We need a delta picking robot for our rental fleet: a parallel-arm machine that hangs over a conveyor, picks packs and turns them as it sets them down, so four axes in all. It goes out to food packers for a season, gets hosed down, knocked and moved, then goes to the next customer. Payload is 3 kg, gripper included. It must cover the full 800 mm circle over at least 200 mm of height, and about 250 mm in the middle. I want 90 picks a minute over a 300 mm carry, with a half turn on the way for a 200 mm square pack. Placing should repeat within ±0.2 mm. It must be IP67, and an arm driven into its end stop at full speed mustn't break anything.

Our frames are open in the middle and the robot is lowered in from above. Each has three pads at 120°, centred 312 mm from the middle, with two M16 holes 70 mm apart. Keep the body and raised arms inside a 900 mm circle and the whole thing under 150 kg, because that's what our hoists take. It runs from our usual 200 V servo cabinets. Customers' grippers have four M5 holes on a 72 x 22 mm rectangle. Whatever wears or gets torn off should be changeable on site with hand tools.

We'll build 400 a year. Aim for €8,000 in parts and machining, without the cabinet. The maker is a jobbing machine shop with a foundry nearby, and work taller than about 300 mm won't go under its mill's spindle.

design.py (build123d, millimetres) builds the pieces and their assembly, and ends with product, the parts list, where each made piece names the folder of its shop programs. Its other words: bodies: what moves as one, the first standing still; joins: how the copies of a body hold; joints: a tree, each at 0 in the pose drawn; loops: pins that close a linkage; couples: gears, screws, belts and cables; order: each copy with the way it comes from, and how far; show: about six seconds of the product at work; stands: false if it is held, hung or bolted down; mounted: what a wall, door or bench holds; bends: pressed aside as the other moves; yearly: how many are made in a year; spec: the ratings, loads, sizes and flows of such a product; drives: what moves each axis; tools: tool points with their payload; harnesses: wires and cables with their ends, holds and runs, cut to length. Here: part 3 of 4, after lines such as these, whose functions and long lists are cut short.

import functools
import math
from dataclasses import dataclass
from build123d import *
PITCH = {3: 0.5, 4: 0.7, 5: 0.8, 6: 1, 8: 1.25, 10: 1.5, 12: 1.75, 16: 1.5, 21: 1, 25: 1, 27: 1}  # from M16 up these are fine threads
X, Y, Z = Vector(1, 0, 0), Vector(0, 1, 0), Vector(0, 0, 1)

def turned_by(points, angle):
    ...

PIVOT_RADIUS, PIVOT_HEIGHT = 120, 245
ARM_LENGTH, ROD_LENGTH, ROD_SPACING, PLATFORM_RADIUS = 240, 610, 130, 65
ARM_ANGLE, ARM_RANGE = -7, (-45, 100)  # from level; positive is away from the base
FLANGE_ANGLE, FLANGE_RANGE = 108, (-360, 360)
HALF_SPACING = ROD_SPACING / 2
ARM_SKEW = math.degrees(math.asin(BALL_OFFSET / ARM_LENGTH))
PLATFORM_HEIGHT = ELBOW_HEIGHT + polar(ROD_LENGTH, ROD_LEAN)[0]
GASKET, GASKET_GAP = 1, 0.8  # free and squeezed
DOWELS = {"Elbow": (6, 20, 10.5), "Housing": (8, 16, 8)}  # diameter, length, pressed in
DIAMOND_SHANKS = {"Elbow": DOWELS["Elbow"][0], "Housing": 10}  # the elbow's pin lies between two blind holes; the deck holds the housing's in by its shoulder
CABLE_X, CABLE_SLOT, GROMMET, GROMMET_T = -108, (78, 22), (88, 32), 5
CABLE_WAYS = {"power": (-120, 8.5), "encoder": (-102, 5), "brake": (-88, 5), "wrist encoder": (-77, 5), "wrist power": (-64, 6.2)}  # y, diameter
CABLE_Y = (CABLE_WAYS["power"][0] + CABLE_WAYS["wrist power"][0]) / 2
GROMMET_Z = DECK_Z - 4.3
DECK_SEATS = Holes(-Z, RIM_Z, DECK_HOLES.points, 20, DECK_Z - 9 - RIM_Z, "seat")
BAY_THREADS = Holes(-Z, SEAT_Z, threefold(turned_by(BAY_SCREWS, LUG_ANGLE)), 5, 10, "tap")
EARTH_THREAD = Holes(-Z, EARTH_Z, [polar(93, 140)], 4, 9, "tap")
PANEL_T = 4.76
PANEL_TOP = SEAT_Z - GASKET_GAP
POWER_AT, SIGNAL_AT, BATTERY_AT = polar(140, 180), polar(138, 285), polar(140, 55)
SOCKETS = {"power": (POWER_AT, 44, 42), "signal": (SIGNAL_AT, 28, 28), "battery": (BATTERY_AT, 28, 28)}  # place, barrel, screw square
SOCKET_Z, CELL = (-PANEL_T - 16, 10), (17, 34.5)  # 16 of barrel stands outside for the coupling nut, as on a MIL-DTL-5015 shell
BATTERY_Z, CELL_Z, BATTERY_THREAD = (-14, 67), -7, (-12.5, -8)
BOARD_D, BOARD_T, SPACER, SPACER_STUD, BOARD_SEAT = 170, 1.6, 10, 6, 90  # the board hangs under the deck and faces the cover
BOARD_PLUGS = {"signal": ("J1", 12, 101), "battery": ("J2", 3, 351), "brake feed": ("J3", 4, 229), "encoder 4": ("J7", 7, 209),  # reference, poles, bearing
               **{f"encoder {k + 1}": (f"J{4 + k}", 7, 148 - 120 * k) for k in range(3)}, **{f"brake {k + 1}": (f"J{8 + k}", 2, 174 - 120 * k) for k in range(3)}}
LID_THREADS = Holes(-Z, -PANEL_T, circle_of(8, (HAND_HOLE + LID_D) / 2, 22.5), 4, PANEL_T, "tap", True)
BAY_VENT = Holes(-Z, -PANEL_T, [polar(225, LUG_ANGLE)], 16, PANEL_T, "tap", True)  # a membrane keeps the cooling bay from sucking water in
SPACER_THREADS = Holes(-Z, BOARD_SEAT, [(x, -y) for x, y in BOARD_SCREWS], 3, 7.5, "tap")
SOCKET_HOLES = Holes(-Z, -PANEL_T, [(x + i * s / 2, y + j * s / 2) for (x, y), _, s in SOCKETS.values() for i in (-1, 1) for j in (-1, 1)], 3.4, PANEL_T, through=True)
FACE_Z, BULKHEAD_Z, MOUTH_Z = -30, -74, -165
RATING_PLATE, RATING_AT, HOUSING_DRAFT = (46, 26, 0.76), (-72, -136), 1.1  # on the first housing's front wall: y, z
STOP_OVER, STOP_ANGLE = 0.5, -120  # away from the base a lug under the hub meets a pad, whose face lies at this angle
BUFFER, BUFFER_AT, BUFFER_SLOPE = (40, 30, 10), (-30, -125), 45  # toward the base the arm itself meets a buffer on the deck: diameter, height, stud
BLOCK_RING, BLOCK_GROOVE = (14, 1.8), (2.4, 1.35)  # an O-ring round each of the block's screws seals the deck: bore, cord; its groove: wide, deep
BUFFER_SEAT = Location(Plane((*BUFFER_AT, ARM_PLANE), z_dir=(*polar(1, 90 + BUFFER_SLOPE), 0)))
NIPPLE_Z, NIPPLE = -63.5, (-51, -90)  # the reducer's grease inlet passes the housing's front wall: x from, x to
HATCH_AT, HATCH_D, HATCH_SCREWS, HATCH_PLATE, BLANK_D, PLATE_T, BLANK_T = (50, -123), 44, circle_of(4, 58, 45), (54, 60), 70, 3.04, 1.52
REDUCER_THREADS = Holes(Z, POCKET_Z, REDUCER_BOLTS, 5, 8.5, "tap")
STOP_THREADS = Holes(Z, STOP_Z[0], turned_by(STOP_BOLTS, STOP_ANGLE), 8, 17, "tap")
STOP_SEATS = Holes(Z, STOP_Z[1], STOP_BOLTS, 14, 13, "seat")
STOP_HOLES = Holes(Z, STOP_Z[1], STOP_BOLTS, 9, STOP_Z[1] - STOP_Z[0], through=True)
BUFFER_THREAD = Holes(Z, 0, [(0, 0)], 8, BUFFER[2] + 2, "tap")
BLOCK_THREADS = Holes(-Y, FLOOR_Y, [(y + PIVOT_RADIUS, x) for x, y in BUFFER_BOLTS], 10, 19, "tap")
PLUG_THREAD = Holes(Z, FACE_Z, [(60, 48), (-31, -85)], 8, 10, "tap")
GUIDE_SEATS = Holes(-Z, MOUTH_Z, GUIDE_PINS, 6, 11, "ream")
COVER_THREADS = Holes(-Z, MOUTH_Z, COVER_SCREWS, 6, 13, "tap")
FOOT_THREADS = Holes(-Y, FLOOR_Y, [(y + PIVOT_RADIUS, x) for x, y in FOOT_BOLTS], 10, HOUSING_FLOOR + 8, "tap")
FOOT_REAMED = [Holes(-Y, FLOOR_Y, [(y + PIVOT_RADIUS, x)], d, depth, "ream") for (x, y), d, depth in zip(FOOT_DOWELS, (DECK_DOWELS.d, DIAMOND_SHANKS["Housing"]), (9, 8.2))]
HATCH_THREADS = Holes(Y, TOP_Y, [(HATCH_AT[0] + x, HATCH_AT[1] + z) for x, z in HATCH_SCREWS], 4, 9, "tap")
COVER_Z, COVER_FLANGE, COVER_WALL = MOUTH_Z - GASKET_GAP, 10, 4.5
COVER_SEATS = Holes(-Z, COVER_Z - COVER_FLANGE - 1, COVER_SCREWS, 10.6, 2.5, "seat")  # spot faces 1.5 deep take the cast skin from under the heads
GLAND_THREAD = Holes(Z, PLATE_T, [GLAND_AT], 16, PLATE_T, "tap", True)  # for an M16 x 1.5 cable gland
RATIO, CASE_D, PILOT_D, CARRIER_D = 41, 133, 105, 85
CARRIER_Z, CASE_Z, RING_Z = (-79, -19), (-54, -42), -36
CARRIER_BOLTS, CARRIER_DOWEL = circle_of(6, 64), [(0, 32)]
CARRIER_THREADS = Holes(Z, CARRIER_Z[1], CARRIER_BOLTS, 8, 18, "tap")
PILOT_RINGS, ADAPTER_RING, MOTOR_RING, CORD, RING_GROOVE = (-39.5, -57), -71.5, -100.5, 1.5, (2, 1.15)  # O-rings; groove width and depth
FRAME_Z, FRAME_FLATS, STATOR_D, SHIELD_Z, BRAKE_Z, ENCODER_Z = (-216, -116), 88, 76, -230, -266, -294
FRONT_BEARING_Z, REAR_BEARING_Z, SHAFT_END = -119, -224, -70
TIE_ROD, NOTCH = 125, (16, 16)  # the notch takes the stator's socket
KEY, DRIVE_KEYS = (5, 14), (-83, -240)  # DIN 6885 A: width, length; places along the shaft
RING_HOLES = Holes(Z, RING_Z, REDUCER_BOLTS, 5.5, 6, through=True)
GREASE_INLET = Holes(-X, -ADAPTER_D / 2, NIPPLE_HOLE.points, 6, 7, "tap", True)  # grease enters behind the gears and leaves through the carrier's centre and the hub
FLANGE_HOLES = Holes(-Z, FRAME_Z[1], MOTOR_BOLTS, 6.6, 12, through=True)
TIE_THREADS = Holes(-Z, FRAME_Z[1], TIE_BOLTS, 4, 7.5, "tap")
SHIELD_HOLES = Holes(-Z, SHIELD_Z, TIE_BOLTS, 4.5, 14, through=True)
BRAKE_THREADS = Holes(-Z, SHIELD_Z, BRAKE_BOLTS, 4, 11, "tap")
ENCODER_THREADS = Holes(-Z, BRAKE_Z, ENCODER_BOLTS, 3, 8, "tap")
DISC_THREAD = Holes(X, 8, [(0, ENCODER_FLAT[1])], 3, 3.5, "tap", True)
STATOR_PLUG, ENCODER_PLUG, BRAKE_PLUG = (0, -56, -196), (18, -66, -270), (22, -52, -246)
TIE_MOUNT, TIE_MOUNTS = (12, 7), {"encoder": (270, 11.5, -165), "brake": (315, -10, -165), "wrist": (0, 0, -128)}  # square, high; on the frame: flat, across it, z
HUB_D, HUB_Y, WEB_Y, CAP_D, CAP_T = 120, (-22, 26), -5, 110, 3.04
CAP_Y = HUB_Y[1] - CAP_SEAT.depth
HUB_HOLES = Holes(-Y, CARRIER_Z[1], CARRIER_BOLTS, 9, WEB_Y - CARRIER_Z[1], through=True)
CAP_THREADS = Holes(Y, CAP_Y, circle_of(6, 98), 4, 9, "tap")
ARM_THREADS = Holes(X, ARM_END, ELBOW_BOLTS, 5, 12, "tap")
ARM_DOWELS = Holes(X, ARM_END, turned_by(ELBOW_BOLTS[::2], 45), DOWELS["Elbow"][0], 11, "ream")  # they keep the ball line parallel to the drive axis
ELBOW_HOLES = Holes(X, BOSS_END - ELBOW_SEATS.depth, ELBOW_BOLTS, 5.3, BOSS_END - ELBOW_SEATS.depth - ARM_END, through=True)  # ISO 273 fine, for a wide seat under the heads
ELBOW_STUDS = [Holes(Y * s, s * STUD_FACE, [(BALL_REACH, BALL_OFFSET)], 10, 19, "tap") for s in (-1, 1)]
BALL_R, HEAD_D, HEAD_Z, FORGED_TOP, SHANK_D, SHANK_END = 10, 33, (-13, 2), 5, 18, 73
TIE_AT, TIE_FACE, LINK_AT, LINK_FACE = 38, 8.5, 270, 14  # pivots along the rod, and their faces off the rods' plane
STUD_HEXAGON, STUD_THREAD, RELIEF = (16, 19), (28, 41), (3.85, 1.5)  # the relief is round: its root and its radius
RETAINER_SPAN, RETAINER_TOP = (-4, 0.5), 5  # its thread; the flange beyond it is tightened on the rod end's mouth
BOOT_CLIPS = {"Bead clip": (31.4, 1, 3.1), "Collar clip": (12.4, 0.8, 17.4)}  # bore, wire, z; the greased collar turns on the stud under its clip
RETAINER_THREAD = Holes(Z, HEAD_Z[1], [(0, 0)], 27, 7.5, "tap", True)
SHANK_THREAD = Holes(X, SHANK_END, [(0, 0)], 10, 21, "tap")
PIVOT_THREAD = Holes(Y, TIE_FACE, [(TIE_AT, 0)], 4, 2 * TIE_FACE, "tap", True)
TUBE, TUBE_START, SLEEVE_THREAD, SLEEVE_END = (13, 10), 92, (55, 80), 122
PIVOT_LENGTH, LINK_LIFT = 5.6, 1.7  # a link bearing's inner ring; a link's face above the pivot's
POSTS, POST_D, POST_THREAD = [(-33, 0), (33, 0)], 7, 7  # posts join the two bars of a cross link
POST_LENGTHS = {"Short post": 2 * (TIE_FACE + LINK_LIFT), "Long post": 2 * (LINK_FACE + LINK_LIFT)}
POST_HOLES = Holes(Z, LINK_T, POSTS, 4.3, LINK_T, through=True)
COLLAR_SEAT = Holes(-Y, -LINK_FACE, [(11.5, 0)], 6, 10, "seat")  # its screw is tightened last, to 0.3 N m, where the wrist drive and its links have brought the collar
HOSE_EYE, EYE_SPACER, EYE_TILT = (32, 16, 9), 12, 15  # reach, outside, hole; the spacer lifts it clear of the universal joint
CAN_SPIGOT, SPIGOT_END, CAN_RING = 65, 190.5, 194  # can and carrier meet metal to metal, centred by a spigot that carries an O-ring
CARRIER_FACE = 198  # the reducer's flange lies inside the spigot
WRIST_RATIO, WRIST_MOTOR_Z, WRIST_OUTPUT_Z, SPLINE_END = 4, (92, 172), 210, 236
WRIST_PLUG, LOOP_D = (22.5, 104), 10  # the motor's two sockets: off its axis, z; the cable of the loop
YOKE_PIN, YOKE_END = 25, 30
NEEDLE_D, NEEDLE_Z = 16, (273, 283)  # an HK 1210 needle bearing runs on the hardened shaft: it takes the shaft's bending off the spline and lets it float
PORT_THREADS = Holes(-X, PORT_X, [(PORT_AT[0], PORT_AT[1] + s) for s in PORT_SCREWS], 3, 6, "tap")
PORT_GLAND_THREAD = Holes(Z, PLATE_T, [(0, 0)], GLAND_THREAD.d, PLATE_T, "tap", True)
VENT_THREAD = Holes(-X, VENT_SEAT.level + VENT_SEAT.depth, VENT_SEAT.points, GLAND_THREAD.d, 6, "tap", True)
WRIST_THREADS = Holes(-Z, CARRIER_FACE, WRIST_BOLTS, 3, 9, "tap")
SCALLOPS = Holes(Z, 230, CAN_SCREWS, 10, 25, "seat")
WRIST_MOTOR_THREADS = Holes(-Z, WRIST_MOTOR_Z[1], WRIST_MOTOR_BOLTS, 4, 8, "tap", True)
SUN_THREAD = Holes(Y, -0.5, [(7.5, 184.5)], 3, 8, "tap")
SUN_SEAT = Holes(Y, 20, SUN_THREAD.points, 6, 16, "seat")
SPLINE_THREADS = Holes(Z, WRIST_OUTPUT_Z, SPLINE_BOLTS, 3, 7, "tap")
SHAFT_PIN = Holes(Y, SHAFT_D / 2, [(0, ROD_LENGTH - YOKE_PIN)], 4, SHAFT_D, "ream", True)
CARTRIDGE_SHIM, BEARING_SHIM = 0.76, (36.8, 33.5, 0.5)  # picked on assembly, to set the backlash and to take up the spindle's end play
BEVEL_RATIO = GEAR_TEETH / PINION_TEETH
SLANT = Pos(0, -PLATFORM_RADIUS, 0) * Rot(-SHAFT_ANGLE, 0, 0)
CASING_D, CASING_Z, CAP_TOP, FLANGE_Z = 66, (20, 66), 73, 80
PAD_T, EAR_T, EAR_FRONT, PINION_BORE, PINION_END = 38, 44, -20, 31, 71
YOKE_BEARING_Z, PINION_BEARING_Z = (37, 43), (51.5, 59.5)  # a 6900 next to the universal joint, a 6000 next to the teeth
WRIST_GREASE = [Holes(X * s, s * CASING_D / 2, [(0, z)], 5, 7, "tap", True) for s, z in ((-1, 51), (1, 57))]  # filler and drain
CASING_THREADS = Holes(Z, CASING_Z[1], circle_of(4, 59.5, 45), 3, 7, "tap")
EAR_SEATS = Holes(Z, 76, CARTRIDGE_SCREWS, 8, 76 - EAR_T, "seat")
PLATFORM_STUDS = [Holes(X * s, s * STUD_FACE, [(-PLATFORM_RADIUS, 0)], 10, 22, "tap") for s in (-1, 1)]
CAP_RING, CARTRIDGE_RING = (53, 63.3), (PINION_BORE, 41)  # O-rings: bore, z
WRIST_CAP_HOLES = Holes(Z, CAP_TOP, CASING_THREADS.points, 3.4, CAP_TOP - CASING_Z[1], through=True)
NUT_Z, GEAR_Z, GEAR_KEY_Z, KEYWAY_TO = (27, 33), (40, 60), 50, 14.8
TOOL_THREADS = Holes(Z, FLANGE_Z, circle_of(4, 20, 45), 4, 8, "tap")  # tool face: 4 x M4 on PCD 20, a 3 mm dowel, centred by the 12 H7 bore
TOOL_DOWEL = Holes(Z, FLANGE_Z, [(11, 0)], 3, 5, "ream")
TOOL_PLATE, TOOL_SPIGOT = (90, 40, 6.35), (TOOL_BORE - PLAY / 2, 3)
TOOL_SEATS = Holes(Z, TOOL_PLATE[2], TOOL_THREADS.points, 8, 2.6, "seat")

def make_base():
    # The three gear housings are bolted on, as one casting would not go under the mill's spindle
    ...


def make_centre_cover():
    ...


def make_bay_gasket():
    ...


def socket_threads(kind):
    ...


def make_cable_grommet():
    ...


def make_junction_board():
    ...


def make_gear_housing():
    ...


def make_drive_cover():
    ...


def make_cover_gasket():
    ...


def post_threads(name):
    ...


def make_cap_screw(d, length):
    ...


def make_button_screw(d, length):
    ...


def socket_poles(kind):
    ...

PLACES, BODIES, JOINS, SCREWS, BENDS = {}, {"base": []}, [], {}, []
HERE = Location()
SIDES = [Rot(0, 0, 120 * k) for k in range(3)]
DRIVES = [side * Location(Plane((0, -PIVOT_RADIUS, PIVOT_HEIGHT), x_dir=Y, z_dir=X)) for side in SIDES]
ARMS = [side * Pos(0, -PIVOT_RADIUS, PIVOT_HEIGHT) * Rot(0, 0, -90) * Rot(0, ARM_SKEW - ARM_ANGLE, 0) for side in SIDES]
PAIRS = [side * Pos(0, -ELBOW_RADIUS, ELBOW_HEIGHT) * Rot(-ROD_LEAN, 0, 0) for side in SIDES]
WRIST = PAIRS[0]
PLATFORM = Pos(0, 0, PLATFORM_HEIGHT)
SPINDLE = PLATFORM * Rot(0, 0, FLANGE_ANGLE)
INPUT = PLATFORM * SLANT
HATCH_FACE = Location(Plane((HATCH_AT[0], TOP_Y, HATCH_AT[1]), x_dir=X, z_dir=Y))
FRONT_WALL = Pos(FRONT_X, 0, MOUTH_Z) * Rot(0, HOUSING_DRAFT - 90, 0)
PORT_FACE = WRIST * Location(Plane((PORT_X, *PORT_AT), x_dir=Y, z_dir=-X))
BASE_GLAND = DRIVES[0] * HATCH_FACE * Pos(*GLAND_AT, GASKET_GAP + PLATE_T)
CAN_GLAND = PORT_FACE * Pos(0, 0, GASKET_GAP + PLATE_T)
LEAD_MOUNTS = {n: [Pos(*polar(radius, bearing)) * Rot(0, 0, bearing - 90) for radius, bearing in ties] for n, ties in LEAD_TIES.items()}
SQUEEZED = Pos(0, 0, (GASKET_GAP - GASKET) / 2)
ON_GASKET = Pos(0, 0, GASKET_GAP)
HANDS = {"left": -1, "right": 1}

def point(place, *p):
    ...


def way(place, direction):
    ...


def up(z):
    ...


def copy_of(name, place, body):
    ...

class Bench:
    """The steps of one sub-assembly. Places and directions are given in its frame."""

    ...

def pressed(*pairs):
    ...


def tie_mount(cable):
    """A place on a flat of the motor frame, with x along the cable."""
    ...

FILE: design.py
def main_motor(n):
    rotor = f"rotor {n}"
    shaft_bench, bench = Bench(f"motor shaft {n}", DRIVES[n - 1], rotor), Bench(f"motor {n}", DRIVES[n - 1])
    shaft = shaft_bench.put("Motor shaft")
    shaft_bench.put("Rotor", glue=shaft)
    front = shaft_bench.bearing("Front bearing", FRONT_BEARING_Z, Z, "base", rotor)
    rear = shaft_bench.bearing("Rear bearing", REAR_BEARING_Z, -Z, "base", rotor)
    flange = bench.put("Motor flange")
    bench.take(shaft_bench, -Z)
    bench.put("Motor seal", up(-97) * Rot(180, 0, 0), press=flange)  # its lip faces the reducer's grease
    bench.put("Motor O-ring", up(MOTOR_RING))
    frame = bench.put("Motor frame", source=-Z, travel=200)
    bench.put("Stator", source=-Z, travel=200, glue=frame)
    for cable in list(TIE_MOUNTS)[:3 if n == 1 else 2]:
        bench.put("Tie mount", tie_mount(cable), Vector(way(tie_mount(cable), Z)), 20, glue=frame)
    bench.put("Wave washer", up(REAR_BEARING_Z), -Z)
    bench.put("Rear shield", source=-Z)
    bench.put_all("Tie rod", TIE_THREADS.places(TIE_ROD - 6.3), -Z, 140)
    bench.put_all("Tie nut", SHIELD_HOLES.places(), -Z)
    bench.put_all("Key", [Pos(4, 0, z) for z in DRIVE_KEYS], X, body=rotor)
    bench.unit([("Brake", "base"), ("Brake disc", rotor)], source=-Z)
    bench.screws(4, 40, BRAKE_THREADS.places(SHIELD_Z - BRAKE_Z - 5))
    bench.unit([("Encoder", "base"), ("Encoder disc", rotor)], source=-Z)
    bench.screws(3, 10, ENCODER_THREADS.places(4))
    bench.put("Set screw M3x4", DISC_THREAD.places(0.5)[0], X, 40, rotor)
    bench.put("Input gear", body=rotor)
    bench.screws(4, 25, [up(-53)], body=rotor)
    pressed((front[0], flange), (front[1], shaft), (rear[1], shaft))
    return bench


def upper_arm(n):
    bench = Bench(f"upper arm {n}", ARMS[n - 1], f"arm {n}")
    arm = bench.put("Upper arm")
    bench.dowels("Elbow", arm, ARM_DOWELS)
    bench.put("Elbow block", source=X)
    bench.screws(ARM_THREADS.d, 40, ELBOW_HOLES.places())
    return bench


def main_drive(n):
    arm, bench = f"arm {n}", Bench(f"drive {n}", DRIVES[n - 1])
    on_arm = DRIVES[n - 1].inverse() * ARMS[n - 1]
    on_carrier = Rot(0, 0, 180 + ARM_SKEW - ARM_ANGLE)
    reducer = Bench(f"reducer {n}", DRIVES[n - 1])
    carrier = copy_of("Reducer carrier", reducer.frame * on_carrier, arm)
    reducer.step([copy_of("Reducer case", reducer.frame, "base"), carrier], Z, 0)
    reducer.put("Reducer O-ring", up(PILOT_RINGS[0]))
    reducer.put("Reducer O-ring", up(PILOT_RINGS[1]), -Z)
    reducer.put("Carrier O-ring", up(CARRIER_Z[1] - RING_GROOVE[1] / 2), body=arm)
    reducer.put("Hub dowel", on_carrier * Pos(*CARRIER_DOWEL[0], CARRIER_Z[1] - 10), body=arm, press=carrier)
    housing = bench.put("Gear housing")
    bench.dowels("Housing", housing, *FOOT_REAMED)
    bench.put_all("Guide pin", GUIDE_SEATS.places(-10), -Z, press=housing)
    bench.put_all("Housing plug", PLUG_THREAD.places())
    adapter = Bench(f"adapter {n}", DRIVES[n - 1])
    adapter.put("Motor adapter")
    adapter.put("Adapter O-ring", up(ADAPTER_RING), -Z)
    bench.take(adapter)
    bench.take(reducer)
    seal_ring = bench.put("Seal ring")
    bench.put("Output seal", up(-33), press=seal_ring)
    bench.screws(5, 30, RING_HOLES.places())
    bench.put("Grease nipple", Location(Plane((NIPPLE[0], 0, NIPPLE_Z), z_dir=-X)), -X, 50)
    stop = bench.put("Stop block", Rot(0, 0, STOP_ANGLE))
    bench.screws(8, 30, STOP_THREADS.places(STOP_HOLES.depth - STOP_SEATS.depth))
    bench.put("Stop pad", Rot(0, 0, STOP_ANGLE), glue=stop)
    bench.take(main_motor(n), -Z)
    bench.screws(6, 20, FLANGE_HOLES.places(), travel=220)
    bench.take(upper_arm(n))
    bench.screws(8, 30, [on_carrier * place for place in CARRIER_THREADS.places(HUB_HOLES.depth)], body=arm)
    bench.put("Grease plug", up(WEB_Y), body=arm)
    bench.put("Hub gasket", on_carrier * up(CAP_Y) * SQUEEZED, body=arm)
    bench.put("Hub cap", on_carrier * up(CAP_Y) * ON_GASKET, body=arm)
    bench.screws(4, 10, [on_arm * place for place in CAP_THREADS.places(GASKET_GAP + CAP_T)], True, arm)
    bench.put("Hatch gasket", HATCH_FACE * SQUEEZED, Y)
    bench.put("Outlet plate" if n == 1 else "Hatch cover", HATCH_FACE * ON_GASKET, Y)
    bench.screws(4, 10, HATCH_THREADS.places(GASKET_GAP + (PLATE_T if n == 1 else BLANK_T)), True)
    if n == 1:
        bench.put("Cable gland", bench.frame.inverse() * BASE_GLAND, Y)
        bench.put("Rating plate", FRONT_WALL * Pos(RATING_AT[1] - MOUTH_Z, RATING_AT[0]), -X, 20, glue=housing)
    return bench


def centre_cover():
    bench = Bench("centre cover", up(PANEL_TOP))
    cover = bench.put("Centre cover", up(-PANEL_T))
    bench.put_all("Tie mount", LEAD_MOUNTS[2] + LEAD_MOUNTS[3], glue=cover)
    for name, kind in (("Power socket", "power"), ("Signal socket", "signal"), ("Battery box", "battery")):
        bench.put("Power gasket" if kind == "power" else "Socket gasket", Pos(*SOCKETS[kind][0]) * SQUEEZED)
        bench.put(name, Pos(*SOCKETS[kind][0]))
    bench.screws(3, 10, SOCKET_HOLES.places(), True)
    bench.put("Vent plug", BAY_VENT.places()[0], -Z, 20)
    battery = Bench("battery", bench.frame * Pos(*BATTERY_AT))
    battery.put("Battery carrier")
    battery.put("Battery O-ring", up(BATTERY_Z[0] + RING_GROOVE[1] / 2))
    for z in (CELL_Z, CELL_Z + CELL[1]):
        battery.put("Cell", up(z), X, 30)
    bench.take(battery, -Z, 100)
    return bench


def rod(n, hand):
    """A rod with a closed ball joint at each end. The finished ends are bonded to the tube in a jig, which sets their distance; the collar slides until the links are on."""
    body, side = f"{hand} rod {n}", HANDS[hand]
    bench = Bench(body, PAIRS[n - 1] * Pos(side * HALF_SPACING, 0, 0), body)
    tube = bench.put("Rod tube")
    if n == 1:
        bench.put("Rod collar", up(LINK_AT) * Rot(0, 90 - 90 * side, 0), -Z, 200, clamp=tube)
    for end, out, holder in ((HERE, -Z, f"arm {n}"), (up(ROD_LENGTH) * Rot(180, 0, 0), Z, "platform")):
        joint, inward = end * Location(Plane((0, 0, 0), x_dir=Z, z_dir=X * -side)), X * -side
        head = Bench(f"{body} at {holder}", bench.frame, body)
        head.put("Rod sleeve", end, glue=tube)
        head.put("Lock nut", end * up(SHANK_END), out)
        head.put("Rod end", joint, out)
        head.put("Socket liner", joint, inward)
        stud = head.put("Ball stud", joint, inward, body=holder)
        head.put("Ball seat", joint, inward)
        head.put("Ball retainer", joint, inward)
        boot = head.put("Joint boot", joint, inward)
        JOINS.append([head.clip("Bead clip", joint, body), boot, "clamp"])
        collar_clip = head.clip("Collar clip", joint, holder)  # it tilts with the stud
        bench.take(head, out, 60)
        BENDS.extend([[boot, stud], [boot, collar_clip], [boot, "Platform-1" if holder == "platform" else f"Elbow block-{n}"]])
    return bench


def tie(bench, n, name, along, face, side):
    """A bar across a rod pair on its bearings, on the inner (1) or outer (-1) side."""
    body = f"{'lower' if along == LINK_AT else 'upper'} link {n}"  # the inner and outer tie bars are separate, but move alike and share a body
    pivots = [(-HALF_SPACING, f"left rod {n}"), (HALF_SPACING, f"right rod {n}")] + [(0, "wrist drive")] * (n == 1)
    link = Bench(f"{body} {'inner' if side > 0 else 'outer'}", PAIRS[n - 1] * Location(Plane((0, side * face, along), x_dir=X, z_dir=Y * side)), body)
    bar = link.put(name, up(LINK_LIFT))
    for x, holder in pivots:
        outer, _ = link.unit([("Link bearing outer ring", body), ("Link bearing inner ring", holder)], Pos(x, 0, 0), -Z)
        JOINS.append([outer, bar, "glue"])
    if n == 1 and side < 0:
        link.put_all("Long post" if along == LINK_AT else "Short post", [Pos(x, y, -face) for x, y in POSTS], -Z)
        link.screws(4, 8, POST_HOLES.places(LINK_LIFT), True)
    bench.take(link, path=[Vector(way(link.frame, move)) for move in (Z * (8 if side > 0 else 45), X * 170)] + [Z * 250])
    for x, holder in pivots:
        bench.screws(4, 12, [link.frame * Pos(x, 0, PIVOT_LENGTH)], True, holder)
    if n == 1 and side > 0:
        bench.screws(4, 8, [link.frame * place for place in POST_HOLES.places(LINK_LIFT)], True, body)


def wrist_drive():
    bench = Bench("wrist drive", WRIST, "wrist drive")
    nose_bench, gearing = Bench("shaft nose", WRIST, "wrist drive"), Bench("wrist gearing", WRIST, "wrist shaft")
    nose = nose_bench.put("Shaft nose")
    nose_bench.put("Nose bearing", press=nose)
    nose_bench.put("Shaft seal", up(NEEDLE_Z[1]), press=nose)
    gearing.unit([("Wrist reducer", "wrist drive"), ("Wrist sun gear", "wrist rotor"), ("Wrist reducer output", "wrist shaft")])
    gearing.unit([("Spline nut", "wrist shaft"), ("Drive shaft", "wrist shaft")])
    gearing.screws(3, 10, SPLINE_THREADS.places(5))
    carrier = bench.put("Motor carrier")
    bench.take(nose_bench)
    bench.take(gearing, -Z, 420)
    bench.screws(3, 12, WRIST_THREADS.places(5))
    bench.unit([("Wrist motor", "wrist drive"), ("Wrist rotor", "wrist rotor")], source=-Z)
    bench.screws(4, 12, WRIST_MOTOR_THREADS.places(5))
    bench.screws(3, 10, SUN_SEAT.places(-SUN_SEAT.depth), body="wrist rotor", travel=30)
    JOINS.append(["Wrist sun gear-1", "Wrist rotor-1", "clamp"])
    bench.put("Can O-ring", up(CAN_RING), -Z)
    bench.put("Motor can", source=-Z)
    bench.put("Vent plug", VENT_THREAD.places()[0], -X, 20)
    bench.screws(4, 16, SCALLOPS.places(-SCALLOPS.depth))
    port = WRIST.inverse() * PORT_FACE
    bench.put("Port gasket", port * SQUEEZED, -X)
    bench.put("Port plate", port * ON_GASKET, -X)
    bench.screws(3, 8, PORT_THREADS.places(GASKET_GAP + PLATE_T))
    bench.put("Cable gland", WRIST.inverse() * CAN_GLAND, -X)
    pressed((nose, carrier))
    return bench


def platform():
    bench = Bench("platform", PLATFORM, "platform")
    output, feed = Bench("wrist output", SPINDLE, "flange"), Bench("wrist input", INPUT, "pinion")
    still, slanted = SPINDLE.inverse() * PLATFORM, Vector(way(SLANT, Z))
    cap = output.put("Wrist cap", still, body="platform")
    output.put("Flange seal", up(CAP_TOP - 4), body="platform", press=cap)
    output.put("Cap O-ring", up(CAP_RING[1]), -Z, body="platform")
    flange = output.put("Tool flange")
    upper = output.bearing("Wrist bearing", GEAR_Z[1], -Z, "platform", "flange")
    output.put("Key", Pos(9.5, 0, GEAR_KEY_Z), X)
    output.put("Output gear", source=-Z)
    lower = output.bearing("Wrist bearing", NUT_Z[1], -Z, "platform", "flange")
    output.put("Shaft nut", source=-Z)
    cartridge = feed.put("Pinion cartridge", body="platform")
    feed.put("Cartridge shim", up(PAD_T - CARTRIDGE_SHIM), body="platform")
    feed.put("Cartridge O-ring", up(CARTRIDGE_RING[1]), body="platform")
    near = feed.bearing("Pinion bearing", PINION_BEARING_Z[0], Z, "platform", "pinion")
    far = feed.bearing("Yoke bearing", YOKE_BEARING_Z[0], -Z, "platform", "pinion")
    pinion = feed.put("Pinion")
    feed.put("Pinion seal", up(36) * Rot(180, 0, 0), -Z, body="platform", press=cartridge)
    feed.step([copy_of("Pinion yoke", INPUT * Rot(0, 0, 90), "pinion"), copy_of("Joint cross", INPUT, "cross"),
               copy_of("Shaft yoke", WRIST * up(ROD_LENGTH) * Rot(180, 0, 0), "wrist shaft")], -Z, 60)
    JOINS.append(["Pinion yoke-1", pinion, "glue"])  # retaining compound seals the hub, on which the lip seal runs
    feed.put("Yoke pin", Pos(-9, 0, YOKE_PIN) * Rot(0, 90, 0), X, press=pinion)
    casing = bench.put("Platform")
    bench.put("Bearing shim", up(NUT_Z[1]))
    for port in WRIST_GREASE:
        bench.put("Wrist plug", port.places(-0.3)[0], port.out, 20)
    bench.take(output)
    bench.screws(3, 12, WRIST_CAP_HOLES.places(), True)
    bench.put("Tail seal", up(CASING_Z[0] + 4) * Rot(180, 0, 0), -Z, press=casing)
    bench.take(feed, -slanted, 120)
    bench.screws(4, 12, [SLANT * place for place in EAR_SEATS.places(-EAR_SEATS.depth)])
    bench.put("Tool dowel", still.inverse() * TOOL_DOWEL.places(-4.8)[0], body="flange", press=flange)
    bench.put("Tool plate", still.inverse() * up(FLANGE_Z), body="flange")
    bench.screws(4, 10, [still.inverse() * place for place in TOOL_THREADS.places(TOOL_PLATE[2] - TOOL_SEATS.depth)], True, "flange")
    rods = PLATFORM.inverse() * WRIST
    bench.take(wrist_drive(), Vector(way(rods, -Z)))
    bench.put("Yoke pin", rods * SHAFT_PIN.places(-15)[0], Vector(way(rods, -Y)), body="wrist shaft", press="Drive shaft-1")
    pressed((upper[0], cap), (upper[1], flange), (lower[0], casing), (lower[1], flange), (near[0], cartridge), (near[1], pinion), (far[0], cartridge), (far[1], pinion))
    return bench


def robot():
    bench = Bench("robot")
    bench.put("Base")
    bench.put_all("Cable grommet", [side * Pos(CABLE_X, CABLE_Y, GROMMET_Z) for side in SIDES])
    for n in (1, 2, 3):
        bench.take(main_drive(n), path=[Z * 15, Vector(way(SIDES[n - 1], Vector(-400, -300, 0)))])
    for n, drive in enumerate(DRIVES, 1):
        buffer = Bench(f"buffer {n}", drive)
        buffer.put("Buffer block")
        buffer.put_all("Block O-ring", BLOCK_THREADS.places(-BLOCK_GROOVE[1] / 2), -Y, 10)
        buffer.put("Buffer", BUFFER_SEAT, Vector(way(BUFFER_SEAT, Z)), 20)
        bench.take(buffer, path=[Z * 2, Vector(way(drive, X * -200))])
    bench.screws(10, 25, DECK_SEATS.places(-DECK_SEATS.depth))
    bench.put_all("Board spacer", SPACER_THREADS.places(), -Z, 100)
    bench.put("Junction board", up(BOARD_SEAT - SPACER) * Rot(180, 0, 0), -Z)
    bench.screws(3, 6, SPACER_THREADS.places(SPACER + BOARD_T))
    bench.take(rod(1, "left"), path=[X * -20, Vector(way(WRIST, Y * -300))])
    bench.take(platform(), path=[X * 20, Vector(way(WRIST, Y * -300))])
    for n, hand in ((1, "right"), (2, "left"), (2, "right"), (3, "left"), (3, "right")):
        bench.take(rod(n, hand), path=[Vector(way(PAIRS[n - 1], move)) for move in (X * 17 * HANDS[hand], Y * -300)])
    for i, head in enumerate(PLACES["Rod end"], 1):
        body = next(body for body, members in BODIES.items() if f"Rod end-{i}" in members)
        bench.put("Crown plug", head, Vector(way(head, -Z)), 10, body, press=f"Rod end-{i}")
    for side in (-1, 1):
        for n, name, along, face in ((1, "Cross link", TIE_AT, TIE_FACE), (1, "Cross link", LINK_AT, LINK_FACE), (2, "Tie bar", TIE_AT, TIE_FACE), (3, "Tie bar", TIE_AT, TIE_FACE)):
            tie(bench, n, name, along, face, side)
        for n, hand in [(n, hand) for n in (1, 2, 3) for hand in HANDS]:  # screws close the pivot threads at the platform end
            seat = PAIRS[n - 1] * Location(Plane((HANDS[hand] * HALF_SPACING, side * TIE_FACE, ROD_LENGTH - TIE_AT), x_dir=X, z_dir=Y * side))
            if (n, hand, side) == (1, "left", 1):  # this one holds the eye that guides a tool's air hose
                bench.put("Eye spacer", seat, Vector(way(seat, Z)), 15, f"{hand} rod {n}")
                bench.put("Hose eye", seat * up(EYE_SPACER) * Rot(0, 0, -EYE_TILT), Vector(way(seat, Z)), 10, f"{hand} rod {n}")
                bench.screws(4, 20, [seat * up(EYE_SPACER + BLANK_T)], True, f"{hand} rod {n}")
            else:
                bench.screws(4, 8, [seat], True, f"{hand} rod {n}")
    for hand, collar in zip(HANDS, PLACES["Rod collar"]):  # the links have now brought the collars to their places
        bench.screws(3, 12, [collar * place for place in COLLAR_SEAT.places(-COLLAR_SEAT.depth)], body=f"{hand} rod 1", travel=30)
    bench.put("Bay gasket", up(PANEL_TOP) * SQUEEZED, -Z)
    bench.take(centre_cover(), -Z)
    bench.screws(5, 12, BAY_THREADS.places(GASKET_GAP + PANEL_T), True)
    bench.put("Earth screw", EARTH_THREAD.places(0.8)[0], -Z)
    outside = up(PANEL_TOP - PANEL_T) * Rot(180, 0, 0)
    bench.put("Lid gasket", outside * SQUEEZED, -Z)
    bench.put("Bay lid", outside * ON_GASKET, -Z)
    bench.screws(4, 10, [up(PANEL_TOP) * place for place in LID_THREADS.places(GASKET_GAP + PLATE_T)], True)
    for drive in DRIVES:
        bench.put("Cover gasket", drive * up(COVER_Z) * SQUEEZED, Vector(way(drive, -Z)), 200)
        bench.put("Drive cover", drive, Vector(way(drive, -Z)), 200)
        bench.screws(6, 20, [drive * place for place in COVER_SEATS.places(-COVER_SEATS.depth)])
    return bench.steps


ORDER = robot()


def copies(name, piece):
    return [place * piece for place in PLACES[name]]


def screw_copies(name):
    d, length, button = SCREWS[name]
    return copies(name, (make_button_screw if button else make_cap_screw)(d, length))


# ================================================================ joints
def hinge(name, on, moves, place, axis, **more):
    return {"name": name, "type": "hinge", "on": on, "moves": moves, "at": point(place), "axis": way(place, axis), **more}


def loop(first, second, place, axis=None):
    return {"between": [first, second], "at": point(place), **({"axis": way(place, axis)} if axis else {"type": "ball"})}


# The ball joints and link pivots only follow the arms. They tilt 45 degrees each way, of which the workspace takes 41, and are listed without a range
# The controller keeps the platform in its workspace, 455 to 755 beyond the drive axes, where the links clear the housings and the universal joint bends under 45 degrees.
# The controller works the universal joint's bend out from J1 to J3, corrects J4 for it, and lowers J4's speed where it is large.
# The drive shaft runs in the nose's bearing between its spline and the universal joint, and floats in both to take up the rods' tolerances; that float is no joint here
JOINTS, LOOPS, COUPLES = [], [], []
for n, drive, pair in zip((1, 2, 3), DRIVES, PAIRS):
    JOINTS += [hinge(f"J{n}", "base", f"arm {n}", drive, -Z, range=[a - ARM_ANGLE for a in ARM_RANGE]), hinge(f"motor {n}", "base", f"rotor {n}", drive, -Z)]
    JOINTS += [{**hinge(f"{hand} elbow {n}", f"arm {n}", f"{hand} rod {n}", pair * Pos(side * HALF_SPACING, 0, 0), X), "type": "ball"} for hand, side in HANDS.items()]
    JOINTS += [hinge(f"upper pivot {n}", f"left rod {n}", f"upper link {n}", pair * Pos(-HALF_SPACING, 0, TIE_AT), Y)]
    LOOPS += [loop(f"upper link {n}", f"right rod {n}", pair * Pos(HALF_SPACING, -TIE_FACE - PIVOT_LENGTH / 2, TIE_AT), Y)]
    LOOPS += [loop(f"{hand} rod {n}", "platform", pair * Pos(side * HALF_SPACING, 0, ROD_LENGTH)) for hand, side in HANDS.items() if (n, hand) != (1, "left")]
    COUPLES += [{"follows": f"motor {n}", "drive": f"J{n}", "ratio": RATIO, "between": [f"Input gear-{n}", f"Reducer carrier-{n}"], "unit": True}]
JOINTS += [{**hinge("platform ball", "left rod 1", "platform", WRIST * Pos(-HALF_SPACING, 0, ROD_LENGTH), X), "type": "ball"},
           hinge("lower pivot", "left rod 1", "lower link 1", WRIST * Pos(-HALF_SPACING, 0, LINK_AT), Y),
           hinge("can pivot", "upper link 1", "wrist drive", WRIST * up(TIE_AT), Y),
           hinge("J4", "platform", "flange", PLATFORM * up(GEAR_KEY_Z), Z, range=FLANGE_RANGE),
           hinge("pinion", "platform", "pinion", INPUT * up(EAR_T), Z),
           hinge("J4 shaft", "wrist drive", "wrist shaft", WRIST * up(CARRIER_FACE), Z, range=[BEVEL_RATIO * a for a in FLANGE_RANGE]),
           hinge("cross", "pinion", "cross", INPUT, Y),
           hinge("wrist motor", "wrist drive", "wrist rotor", WRIST * up(WRIST_MOTOR_Z[1]), Z)]
LOOPS += [loop("lower link 1", body, WRIST * Pos(x, -LINK_FACE - PIVOT_LENGTH / 2, LINK_AT), Y) for x, body in ((HALF_SPACING, "right rod 1"), (0, "wrist drive"))]
LOOPS += [loop("cross", "wrist shaft", INPUT * Pos(13, 0, 0), X)]
COUPLES += [{"follows": "J4", "drive": "pinion", "ratio": -1 / BEVEL_RATIO, "between": ["Output gear-1", "Pinion-1"]},
            {"follows": "wrist motor", "drive": "J4 shaft", "ratio": WRIST_RATIO, "between": ["Wrist sun gear-1", "Wrist reducer output-1"], "unit": True}]


def arm_moves(x, y, z):
    """J1 to J3 that bring the platform to x, y and to z above its place as drawn."""
    moves = {}
    for n in (1, 2, 3):
        (side, forward), = turned_by([(x, y)], -120 * (n - 1))
        out, high = PLATFORM_RADIUS - PIVOT_RADIUS - forward, PLATFORM_HEIGHT + z - PIVOT_HEIGHT
        span = math.hypot(out, high)
        angle = math.atan2(high, out) - math.acos((span ** 2 + ARM_LENGTH ** 2 + side ** 2 - ROD_LENGTH ** 2) / (2 * span * ARM_LENGTH))
        moves[f"J{n}"] = round(math.degrees(angle) - ARM_ANGLE, 1)
    return moves


# ================================================================ wiring
def board_nets(plug):
    """The nets of a plug on the junction board, from pin 1 on."""
    kind, n = plug.split()[0], plug[-1]
    return {"signal": ["+5V", "GND", *(f"DATA{i}_{line}" for i in (1, 2, 3, 4) for line in "PN"), "GND", "SCREEN"],
            "battery": ["BAT", None, "GND"],
            "brake": ["BRAKE_P", None, None, "BRAKE_N"] if plug == "brake feed" else ["BRAKE_P", "BRAKE_N"],
            "encoder": [f"+5V_{n}", "GND", f"DATA{n}_P", f"DATA{n}_N", "VBAT", "GND", "SCREEN"]}[kind]


def board_end(plug, **more):
    return {"board": "Junction board-1", "ref": BOARD_PLUGS[plug][0], **more}


def socket_end(kind, poles):
    """Some of the solder cups behind a socket."""
    (x, y), top = SOCKETS[kind][0], PANEL_TOP + SOCKET_Z[1]
    pins = {str(pole): point(Pos(x, y, top), *socket_poles(kind)[pole - 1]) for pole in poles}
    return {"on": f"{kind.title()} socket-1", "by": "solder", "at": [sum(v) / len(pins) for v in zip(*pins.values())], "out": [0, 0, 1], "pins": pins}


def unit_end(on, by, frame, at, out, row, **more):
    return {"on": on, "by": by, "at": point(frame, *at), "out": way(frame, out), "row": way(frame, row), **more}


def grommet_hold(n, cable):
    return {"by": f"Cable grommet-{n}", "at": point(SIDES[n - 1], CABLE_X, CABLE_WAYS[cable][0], GROMMET_Z + GROMMET_T / 2), "along": [0, 0, 1]}


def inline_end(by, frame, at, out, row, mates, **more):
    return {"by": by, "at": point(frame, *at), "out": way(frame, out), "row": way(frame, row), "mates": mates, **more}


def tie_hold(mount, d):
    number = 1 + [point(place) for place in PLACES["Tie mount"]].index(point(mount))
    return {"tie": f"Tie mount-{number}", "at": point(mount, 0, 0, TIE_MOUNT[1] + d / 2), "along": way(mount, X)}


def motor_cores(n):
    """Net, pin, pin, colour, amps. The screen has a contact of its own, and is earthed at the motor and in the cabinet."""
    nets, amps = (f"U{n}", f"V{n}", f"W{n}", "PE", "PE"), 1.3 if n == 4 else 5.5
    return [[net, str(pin), str(pin), colour, amps * (net != "PE")] for pin, (net, colour) in enumerate(zip(nets, MOTOR_COLOURS), 1)]


def encoder_cores(n):
    return [[net, str(pin), str(pin), colour, 0.15 if pin < 3 else 0.02] for pin, (net, colour) in enumerate(zip(board_nets(f"encoder {n}"), SIGNAL_COLOURS), 1)]

def bay_plug(n, out, mates, **more):
    """Half of the plug pair that hangs under a motor cable's grommet."""
    by, side, cable = ("Micro-Fit 2x3", SIDES[0], "wrist power") if n == 4 else ("Mega-Fit 2x3", SIDES[n - 1], "power")
    return inline_end(by, side, (CABLE_X, CABLE_WAYS[cable][0], BAY_PLUG_Z), out, X, mates, **more)


def loop_plug(name, out, mates, **more):
    """Half of a plug pair of the wrist's loop, inside the first gear housing."""
    by, at = LOOP_PLUGS[name]
    return inline_end(by, DRIVES[0], at, out, Z, mates, **more)


def drive_harnesses(n):
    drive = DRIVES[n - 1]
    cables = {"power": ("4x1.5 screened cable 600 V", unit_end(f"Stator-{n}", "Mega-Fit 2x3", drive, STATOR_PLUG, Z, X), bay_plug(n, Z, f"J{n} lead.plug", fitted_in_place=True), motor_cores(n)),
              "encoder": (ENCODER_CABLE, unit_end(f"Encoder-{n}", "Micro-Fit 2x4", drive, ENCODER_PLUG, Z, X), board_end(f"encoder {n}", **TAGGED), encoder_cores(n)),
              "brake": ("2x0.34 cable", unit_end(f"Brake-{n}", "Micro-Fit 2x1", drive, BRAKE_PLUG, Z, X), board_end(f"brake {n}", **TAGGED),
                        [["BRAKE_P", "1", "1", "red", 0.5], ["BRAKE_N", "2", "2", "blue", 0.5]])}
    return [{"name": f"J{n} {name}", "after": "Junction board-1", "ends": {"motor": start, "bay": end}, "runs": [DRIVE_RUNS[name]],
             "holds": {"grommet": grommet_hold(n, name), **({"tie": tie_hold(drive * tie_mount(name), CABLE_WAYS[name][1])} if name in TIE_MOUNTS else {})},
             "cables": [{"kind": kind, "d": CABLE_WAYS[name][1], "from": "motor", "to": "bay", "cores": cores}]} for name, (kind, start, end, cores) in cables.items()]


def wrist_harnesses():
    """The two fixed cables from the bay to the loop's plugs."""
    cables = {"power": ("4x0.5 screened cable 600 V", bay_plug(4, Z, "J4 lead.plug", fitted_in_place=True), motor_cores(4)),
              "encoder": (ENCODER_CABLE, board_end("encoder 4", **TAGGED), encoder_cores(4))}
    return [{"name": f"J4 {name}", "after": "Junction board-1", "ends": {"loop": loop_plug(name, -Y, f"J4 loop.base {name}"), "bay": end}, "runs": [DRIVE_RUNS[f"wrist {name}"]],
             "holds": {"grommet": grommet_hold(1, f"wrist {name}")},
             "cables": [{"kind": kind, "d": CABLE_WAYS[f"wrist {name}"][1], "from": "loop", "to": "bay", "cores": cores}]} for name, (kind, end, cores) in cables.items()]


def loop_harness():
    # The loop is a spare part, ready made with its two glands and their plates: its plugs pass the hatch and the port, and the can slides back to bare the motor's sockets.
    # It is a 600 V hybrid cable of four 0.5 mm2 cores in one screen and three pairs of 0.14 mm2 in another; each screen's drain is listed as a core
    (off, z), mounted = WRIST_PLUG, {"after": "@platform"}
    groups = {"power": (motor_cores(4), 0, "0.5 mm2 {} 600 V"), "encoder": (encoder_cores(4), 5, "0.14 mm2 {}")}
    rows = [(name, net, pin, str(int(pin) + first), size.format(colour), amps) for name, (cores, first, size) in groups.items() for net, pin, _, colour, amps in cores]
    return {"name": "J4 loop", "after": "Wrist motor-1",
            "ends": {"motor power": unit_end("Wrist motor-1", LOOP_PLUGS["power"][0], WRIST, (-off, 0, z), Z, Y, fitted_in_place=True),
                     "motor encoder": unit_end("Wrist motor-1", LOOP_PLUGS["encoder"][0], WRIST, (0, off, z), Z, X, fitted_in_place=True),
                     "motor": {"by": "strip", "at": point(CAN_GLAND, 0, 0, -5), "along": way(CAN_GLAND, -Z), "body": "wrist drive"},
                     "base": {"by": "strip", "at": point(DRIVES[0], *LOOP_STRIP), "along": [0, 0, -1]},
                     **{f"base {name}": loop_plug(name, Y, f"J4 {name}.loop", **mounted) for name in groups}},
            "holds": {"can": {"by": "Cable gland-2", "at": point(CAN_GLAND, 0, 0, 11), "along": way(CAN_GLAND, Z), "after": "Cable gland-2"},
                      "outlet": {"by": "Cable gland-1", "at": point(BASE_GLAND, 0, 0, 11), "along": way(BASE_GLAND, Z), **mounted},
                      "tie": {**tie_hold(DRIVES[0] * tie_mount("wrist"), LOOP_D), **mounted}},
            "runs": LOOP_RUNS,
            "cables": [{"kind": "12x0.14 screened robot cable 600 V white", "d": LOOP_D, "from": "motor", "to": "base", "cores": [[net, core, core, size, amps] for _, net, _, core, size, amps in rows]}],
            "wires": [[net, f"{end}.{core}", f"{end} {name}.{pin}", size, amps] for end in ("motor", "base") for name, net, pin, core, size, amps in rows]}


def motor_lead(n):
    """Wires soldered to the power socket on the bench, and plugged to the motor's cable through the hand hole."""
    holds = {f"tie {i}": tie_hold(up(PANEL_TOP) * mount, CABLE_WAYS["power"][1]) for i, mount in enumerate(LEAD_MOUNTS.get(n, ()), 1)}
    return {"name": f"J{n} lead", "after": "Power socket-1", "holds": holds, "runs": [{"via": LEAD_RUNS[n], "cover": "twisted"}],
            "ends": {"socket": socket_end("power", MOTOR_POLES[n]), "plug": bay_plug(n, -Z, f"J{n} power.bay", after="@centre cover")},
            "wires": [[net, f"socket.{pole}", f"plug.{pin}", f"{0.5 if n == 4 else 1.5} mm2 {colour} 600 V", amps] for (net, pin, _, colour, amps), pole in zip(motor_cores(n), MOTOR_POLES[n])]}


def panel_harness(plug, start, poles, size, amps, length):
    """Twisted wires from a part on the centre cover to the junction board."""
    nets = [(net, pin) for pin, net in enumerate(board_nets(plug), 1) if net]
    return {"name": plug.capitalize(), "after": start["on"], "ends": {"inlet": start, "board": board_end(plug, after="@centre cover")}, "runs": [{"via": ["inlet", length, "board"], "cover": "twisted"}],
            "wires": [[net, f"inlet.{pole}", f"board.{pin}", f"{size} {colour}", amps] for (net, pin), pole, colour in zip(nets, poles, SIGNAL_COLOURS)]}


MOTOR_POLES = {1: (9, 10, 11, 20, 21), 2: (2, 3, 4, 16, 17), 3: (5, 6, 7, 18, 19), 4: (12, 13, 14, 22, 23)}
BRAKE_POLES, EARTH_POLE = (1, 15), 24
MOTOR_COLOURS = ("brown", "black", "grey", "green-yellow", "green-yellow")
SIGNAL_COLOURS = ("red", "black", "green", "yellow", "pink", "grey", "white", "brown", "violet", "blue", "black", "white")
ENCODER_CABLE, TAGGED = "3x2x0.14 screened twisted-pair cable", {"fitted_in_place": True, "keyed": "by the number on its tag"}
BAY_PLUG_Z = 64
DRIVE_RUNS = {"power": ["motor", 130, "grommet", 25.2, "bay"], "encoder": ["motor", 100, "tie", 126, "grommet", 148, "bay"], "brake": ["motor", 76, "tie", 134, "grommet", 150, "bay"],
              "wrist power": ["loop", 73, "grommet", 31.2, "bay"], "wrist encoder": ["loop", 74, "grommet", 184, "bay"]}
LEAD_RUNS = {1: ["socket", 155, "plug"], 2: ["socket", 105, "tie 1", 120, "tie 2", 128, "tie 3", 125, "plug"], 3: ["socket", 110, "tie 1", 115, "plug"], 4: ["socket", 85, "plug"]}
LOOP_STRIP, LOOP_PLUGS = (56, -12, -128), {"power": ("Micro-Fit 2x3", (60, -62, -116)), "encoder": ("Nano-Fit 2x4", (48, -62, -108))}
WRIST_LOOP = [[-128, -262, 355], [-215, -234, 382], [-257, -180, 428], [-237, -116, 459], [-179, -78, 430], [-143, -66, 385]]
LOOP_RUNS = [["motor", 16, "can", 505, *WRIST_LOOP, "outlet", 98, "tie", 12, "base"],
             ["motor", 70, "motor power"], ["motor", 80, "motor encoder"], ["base", 46, "base power"], ["base", 55, "base encoder"]]

# All rails come from the controller's cabinet, whose stop button cuts the amplifiers and lets the brakes fall:
#   200 V three-phase from one servo amplifier for each motor (J1 to J3: 5.5 A, limited to 13 A; J4: 1.3 A, limited to 4 A), by the power socket, "J1 lead" to "J4 lead", "J1 power" to "J4 power" and "J4 loop";
#   24 V, 1.5 A from the fused brake output, by the power socket, "Brake feed", the junction board and "J1 brake" to "J3 brake";
#   5 V, 0.6 A and four serial pairs from the axis card, by the signal socket, "Signal", the junction board, "J1 encoder" to "J4 encoder" and "J4 loop".
# Two cells give 6 V to the encoders' turn counters by "Battery". "Earth" bonds the base to the power socket.
# The encoders' screens meet on the board, which earths them to the base through its brass spacers and passes them on to the signal socket.
# Each motor has its own earth core; housings and covers are bonded through their screws, whose seats and threads are masked in painting.
HARNESSES = [*(harness for n in (1, 2, 3) for harness in drive_harnesses(n)), *wrist_harnesses(), loop_harness(), *map(motor_lead, MOTOR_POLES),
             panel_harness("signal", socket_end("signal", range(1, 13)), range(1, 13), "AWG26", 0.6, 105),
             panel_harness("brake feed", socket_end("power", BRAKE_POLES), BRAKE_POLES, "AWG22", 1.5, 130),
             panel_harness("battery", unit_end("Battery box-1", "lead", up(PANEL_TOP) * Pos(*BATTERY_AT), (0, -SOCKETS["battery"][1] / 2, 30), -Y, Z), (1, 2), "AWG26", 0.01, 115),
             {"name": "Earth", "after": "Power socket-1", "runs": [["base", 130, "socket"]], "wires": [["PE", "base.1", f"socket.{EARTH_POLE}", "1.5 mm2 green-yellow"]],
              "ends": {"base": unit_end("Base-1", "ring M4", HERE, tuple(EARTH_THREAD.mouths()[0]), -X, -Z, after="Earth screw-1"), "socket": socket_end("power", [EARTH_POLE])}}]

# ================================================================ pieces
# The A356 castings come from the foundry in temper T6. The rod ends are solution-treated, quenched and aged to T6 after forging.
YELLOW = "#f5cd1c paint"
IRON, CAST_ALUMINIUM, ALUMINIUM, SHEET_ALUMINIUM, STAINLESS, RUBBER = "cast iron", "aluminium A356", "aluminium 6061-T6", "aluminium 5052-H32", "stainless steel 304", "rubber NBR"
REDUCER, WRIST_REDUCER = "cycloidal reducer size 25, 41:1, 245 N m, with output bearings and input gear", "planetary reducer 42 mm, 4:1, flange output"
MAIN_MOTOR = "frameless AC servo motor 200 V 1 kW, 76 mm"
BRAKE, ENCODER = "spring-applied brake 24 V 12 W, 6 N m", "absolute multi-turn encoder 5 V, 20 bit, battery-backed"
WRIST_MOTOR, UNIVERSAL = "AC servo motor 200 V 150 W, 40 mm, 6000 rpm, with absolute encoder", "universal joint with needle bearings, 45 degrees, 12 N m"
LINK_BEARING, BATTERY_BOX = "flanged ball bearing 4 x 9 x 4 with extended inner ring, sealed", "panel battery holder for two CR123A cells, with pull-out carrier, IP67"
BALL_SPLINE = "stainless ball spline 12 mm: hardened and ground shaft, cut to length and cross-drilled, with its matched, preloaded flange nut"


def thread(male, d, start, end):
    return {"male": male, "d": d, "pitch": PITCH[d], "from": list(start), "to": list(end)}


def tapped(*sets, at=HERE):
    return [thread(False, h.d, point(at, *a), point(at, *b)) for h in sets for a, b in zip(h.mouths(), h.mouths(-h.depth))]


def on_axis(male, d, start, end):
    return [thread(male, d, (0, 0, start), (0, 0, end))]


def made(material, finish, threads=(), **more):
    return {"material": material, "finish": finish, **({"threads": threads} if threads else {}), **more}


def bought(name, material=None, finish=None, grams=None, threads=()):
    return {key: value for key, value in dict(bought=name, material=material, finish=finish, grams=grams, threads=threads).items() if value}


MADE = {
    "Base": made(IRON, YELLOW, tapped(BAY_THREADS, EARTH_THREAD, SPACER_THREADS)),
    "Centre cover": made(SHEET_ALUMINIUM, "dark grey paint", tapped(LID_THREADS, BAY_VENT, at=up(PANEL_T))),
    "Bay gasket": made(RUBBER, "black rubber"),
    "Cable grommet": made(RUBBER, "black rubber"),
    "Junction board": made("FR4", "green plastic"),
    "Gear housing": made(IRON, YELLOW, tapped(REDUCER_THREADS, STOP_THREADS, PLUG_THREAD, COVER_THREADS, FOOT_THREADS, HATCH_THREADS)),
    "Drive cover": made(CAST_ALUMINIUM, YELLOW),
    "Cover gasket": made(RUBBER, "black rubber"),
    "Outlet plate": made(STAINLESS, "stainless steel", tapped(GLAND_THREAD)),
    "Hatch cover": made(STAINLESS, YELLOW),
    "Hatch gasket": made(RUBBER, "black rubber"),
    "Seal ring": made(ALUMINIUM, YELLOW),
    "Motor adapter": made(ALUMINIUM, "aluminium"),
    "Motor flange": made(ALUMINIUM, "aluminium", tapped(TIE_THREADS)),
    "Motor frame": made("aluminium 6063-T6", "black paint"),
    "Rear shield": made(ALUMINIUM, "aluminium"),
    "Motor shaft": made("steel C45", "steel"),
    "Upper arm": made(CAST_ALUMINIUM, YELLOW),
    "Elbow block": made(ALUMINIUM, YELLOW, tapped(*ELBOW_STUDS)),
    "Hub cap": made(SHEET_ALUMINIUM, YELLOW),
    "Rod end": made(ALUMINIUM, "black paint", tapped(RETAINER_THREAD, SHANK_THREAD, PIVOT_THREAD)),
    "Ball stud": made("stainless steel 420", "blackened steel", on_axis(True, 10, *STUD_THREAD)),
    "Socket liner": made("acetal (POM)", "white plastic"),
    "Ball retainer": made("stainless steel 303", "stainless steel", on_axis(True, 27, *RETAINER_SPAN)),
    "Joint boot": made(RUBBER, "black rubber"),
    "Rod sleeve": made("stainless steel 303", "stainless steel", on_axis(True, 10, *SLEEVE_THREAD)),
    "Rod collar": made(ALUMINIUM, "aluminium"),
    "Tie bar": made(STAINLESS, "stainless steel"),
    "Cross link": made(STAINLESS, "stainless steel"),
    "Hose eye": made(STAINLESS, "stainless steel"),
    "Motor can": made(CAST_ALUMINIUM, YELLOW),
    "Motor carrier": made(CAST_ALUMINIUM, YELLOW),
    "Rating plate": made(STAINLESS, "stainless steel"),
    "Port plate": made(STAINLESS, "stainless steel", tapped(PORT_GLAND_THREAD)),
    "Port gasket": made(RUBBER, "black rubber"),
    "Shaft nose": made(ALUMINIUM, "aluminium"),
    "Ball seat": made("acetal (POM)", "white plastic"),
    "Platform": made(CAST_ALUMINIUM, YELLOW, tapped(CASING_THREADS, *WRIST_GREASE) + [t for side in SIDES for t in tapped(*PLATFORM_STUDS, at=side)]),
    "Wrist cap": made(ALUMINIUM, YELLOW),
    "Pinion cartridge": made(ALUMINIUM, YELLOW),
    "Pinion": made("case-hardening steel 16MnCr5", "steel"),
    "Output gear": made("case-hardening steel 16MnCr5", "steel"),
    "Tool flange": made("stainless steel 303", "stainless steel", tapped(TOOL_THREADS) + on_axis(True, 25, *NUT_Z)),
    "Tool plate": made(ALUMINIUM, "aluminium"),
    "Shaft nut": made("free-cutting steel 11SMnPb30", "steel", on_axis(False, 25, *NUT_Z)),
    "Power gasket": made(RUBBER, "black rubber"),
    "Socket gasket": made(RUBBER, "black rubber"),
    "Bay lid": made(SHEET_ALUMINIUM, "dark grey paint"),
    "Lid gasket": made(RUBBER, "black rubber"),
    "Hub gasket": made(RUBBER, "black rubber"),
    "Stop block": made("steel C45", YELLOW),
    "Buffer block": made(ALUMINIUM, YELLOW, tapped(BLOCK_THREADS) + tapped(BUFFER_THREAD, at=BUFFER_SEAT)),
    "Cartridge shim": made(STAINLESS, "stainless steel"),
}
BOUGHT = {
    "Reducer case": bought(REDUCER, "steel", "blackened steel", 1100),
    "Reducer carrier": bought(REDUCER, "steel", "steel", 2550, tapped(CARRIER_THREADS)),
    "Input gear": bought(REDUCER, "steel", "steel", 90),
    "Stator": bought(MAIN_MOTOR, "steel", "copper", 1750),
    "Rotor": bought(MAIN_MOTOR, "steel", "steel", 500),
    "Brake": bought(BRAKE, "steel", "blackened steel", 900, tapped(ENCODER_THREADS)),
    "Brake disc": bought(BRAKE, "steel", "steel", 90),
    "Encoder": bought(ENCODER, "PA6-GF30", "#c0281e plastic", 90),
    "Encoder disc": bought(ENCODER, "aluminium", "aluminium", 12, tapped(DISC_THREAD)),
    "Wrist motor": bought(WRIST_MOTOR, "aluminium", "black paint", 430),
    "Wrist rotor": bought(WRIST_MOTOR, "steel", "steel", 130),
    "Wrist reducer": bought(WRIST_REDUCER, "steel", "blackened steel", 270, tapped(WRIST_MOTOR_THREADS)),
    "Wrist sun gear": bought(WRIST_REDUCER, "steel", "steel", 25, tapped(SUN_THREAD)),
    "Wrist reducer output": bought(WRIST_REDUCER, "steel", "steel", 90, tapped(SPLINE_THREADS)),
    "Spline nut": bought(BALL_SPLINE, "stainless steel 420", "stainless steel", 62),
    "Drive shaft": bought(BALL_SPLINE, "stainless steel 420", "stainless steel", 327),
    "Shaft yoke": bought(UNIVERSAL, STAINLESS, "stainless steel", 38),
    "Pinion yoke": bought(UNIVERSAL, STAINLESS, "stainless steel", 42),
    "Joint cross": bought(UNIVERSAL, STAINLESS, "stainless steel", 20),
    "Rod tube": bought("carbon fibre tube 13 x 10, cut to length", "carbon fibre", "black plastic", 36),
    "Link bearing outer ring": bought(LINK_BEARING, "stainless steel 420", "stainless steel", 1),
    "Link bearing inner ring": bought(LINK_BEARING, "stainless steel 420", "stainless steel", 0.7),
    **{f"{name} bearing {part} ring": bought(f"BEARING {size}") for name, size in (("Front", 6203), ("Rear", 6202), ("Wrist", 6805), ("Pinion", 6000), ("Yoke", 6900)) for part in ("outer", "inner")},
    "Nose bearing": bought("drawn cup needle roller bearing HK 1210, 12 x 16 x 10", "bearing steel 100Cr6", "steel", 4.6),
    "Set screw M3x4": bought("ISO4026 M3x4"),
    "Wrist plug": bought("ISO4026 M5x5", finish="stainless steel"),
    "Housing plug": bought("ISO4026 M8x8", finish="stainless steel"),
    "Tie rod": bought(f"ROD M4x{TIE_ROD}"),
    "Tie nut": bought("ISO4032 M4"),
    "Output seal": bought("radial shaft seal 85 x 100 x 9", "rubber FKM", "brown rubber", 35),
    "Motor seal": bought("radial shaft seal 17 x 30 x 6", "rubber FKM", "brown rubber", 5),
    "Shaft seal": bought("radial shaft seal 12 x 19 x 4", "rubber FKM", "black rubber", 2),
    "Pinion seal": bought("radial shaft seal 12 x 22 x 4", "rubber FKM", "black rubber", 2),
    "Flange seal": bought("radial shaft seal 28 x 35 x 4", "rubber FKM", "black rubber", 3),
    "Tail seal": bought("radial shaft seal 20 x 28 x 4", "rubber FKM", "black rubber", 3),
    "Reducer O-ring": bought("ORING 102.5x1.5"),
    "Motor O-ring": bought("ORING 77.5x1.5"),
    "Adapter O-ring": bought("ORING 110x1.5"),
    "Cap O-ring": bought("ORING 50x1.5"),
    "Cartridge O-ring": bought("ORING 28x1.5"),
    "Can O-ring": bought("ORING 62x1.5"),
    "Block O-ring": bought("ORING {}x{}".format(*BLOCK_RING)),
    "Carrier O-ring": bought("ORING 26.5x1.5"),
    "Battery O-ring": bought("ORING 21x1.5"),
    "Wave washer": bought("bearing preload wave washer 34 x 28, 3 high when free", "spring steel", "blackened steel", 1),
    **{name: bought(f"boot clip, spring wire ring {bore} x {wire}", "stainless spring steel 301", "blackened steel", grams) for (name, (bore, wire, _)), grams in zip(BOOT_CLIPS.items(), (0.8, 0.2))},
    "Crown plug": bought("push-in sealing plug for a 7.5 mm hole", "HDPE", "black plastic", 0.13),
    "Bearing shim": bought("bearing shim ring for a 37 mm bore, 0.2 to 0.9 thick", "steel", "steel", 0.8),
    "Stop pad": bought("polyurethane buffer pad 38 x 23 x 20, 95 Shore A", "TPU", "#e0a81c plastic", 21),
    "Buffer": bought("polyurethane stop buffer 40 x 30 with M8 stud, 90 Shore A", "TPU", "#e0a81c plastic", 55, on_axis(True, BUFFER_THREAD.d, 0, -BUFFER[2])),
    "Grease nipple": bought("long grease nipple M6 with DIN 71412 A head", STAINLESS, "stainless steel", 11, on_axis(True, GREASE_INLET.d, 0, 7)),
    "Vent plug": bought("membrane vent plug M16 x 1.5, IP68", "PA6", "#f5cd1c plastic", 3, on_axis(True, VENT_THREAD.d, 0, -4)),
    **{name: bought(f"round spacer {POST_D} x {length:.1f}, M4 at both ends", "aluminium", "aluminium", round(0.1 * length - 0.4, 1), tapped(*post_threads(name))) for name, length in POST_LENGTHS.items()},
    "Guide pin": bought("ISO2338 6x30", finish="stainless steel"),
    **{f"{kind} dowel": bought(f"ISO2338 {d}x{length}") for kind, (d, length, _) in DOWELS.items()},
    **{f"{kind} diamond pin": bought(f"diamond locating pin {d} x {length}, hardened and ground, head f7, shank {DIAMOND_SHANKS[kind]} p6", "steel", "steel", grams)
       for (kind, (d, length, _)), grams in zip(DOWELS.items(), (4, 7))},
    "Hub dowel": bought("ISO2338 6x20"),
    "Yoke pin": bought("ISO2338 4x18"),
    "Tool dowel": bought("ISO2338 3x8"),
    "Key": bought("parallel key DIN 6885 A 5 x 5 x 14", "steel C45", "steel", 2.5),
    "Lock nut": bought("ISO4035 M10"),
    "Eye spacer": bought(f"spacer 7 x 4.2 x {EYE_SPACER}", STAINLESS, "stainless steel", 2.3),
    "Grease plug": bought("ISO4762 M6x8"),
    "Earth screw": bought("ISO4762 M4x8"),
    "Cable gland": bought("cable gland M16 x 1.5 for 10 mm cable, IP68", "brass", "nickel", 22, on_axis(True, 16, 0, -5)),
    "Power socket": bought("rear-mounted circular power socket, 24 poles, earthed shell, 630 V 20 A, IP67", "zinc", "nickel", 140, tapped(socket_threads("power"))),
    "Signal socket": bought("rear-mounted circular signal socket, 12 poles, 7 A, IP67", "zinc", "nickel", 45, tapped(socket_threads("signal"))),
    "Battery box": bought(BATTERY_BOX, "PA6", "black plastic", 30, on_axis(False, 21, BATTERY_THREAD[0], BATTERY_THREAD[1] + 1.5) + tapped(socket_threads("battery"))),
    "Battery carrier": bought("screw cap and cell carrier of the IP67 battery holder", "PA6", "black plastic", 9, on_axis(True, 21, *BATTERY_THREAD)),
    "Cell": bought("primary cell CR123A 3 V", "steel", "steel", 17),
    "Tie mount": bought("heat-stabilised cable tie mount 12 x 12, for bonding", "PA6", "white plastic", 0.5),
    "Board spacer": bought("hexagon spacer M3 x 10, male and female", "brass", "brass", 2, on_axis(True, 3, 0, -SPACER_STUD) + on_axis(False, 3, SPACER, SPACER - 7)),
    **{name: bought(f"{'ISO7380' if button else 'ISO4762'} M{d}x{length}", finish="stainless steel" if button else "zinc steel") for name, (d, length, button) in SCREWS.items()},
}

if __name__ == "__main__":
    assembly = Compound(children=[
        *copies("Base", make_base()),  # Base
        *copies("Centre cover", make_centre_cover()),  # Centre cover
        *copies("Bay gasket", make_bay_gasket()),  # Bay gasket
        *copies("Cable grommet", make_cable_grommet()),  # Cable grommet
        *copies("Junction board", make_junction_board()),  # Junction board
        *copies("Gear housing", make_gear_housing()),  # Gear housing
        *copies("Drive cover", make_drive_cover()),  # Drive cover
        *copies("Cover gasket", make_cover_gasket()),  # Cover gasket
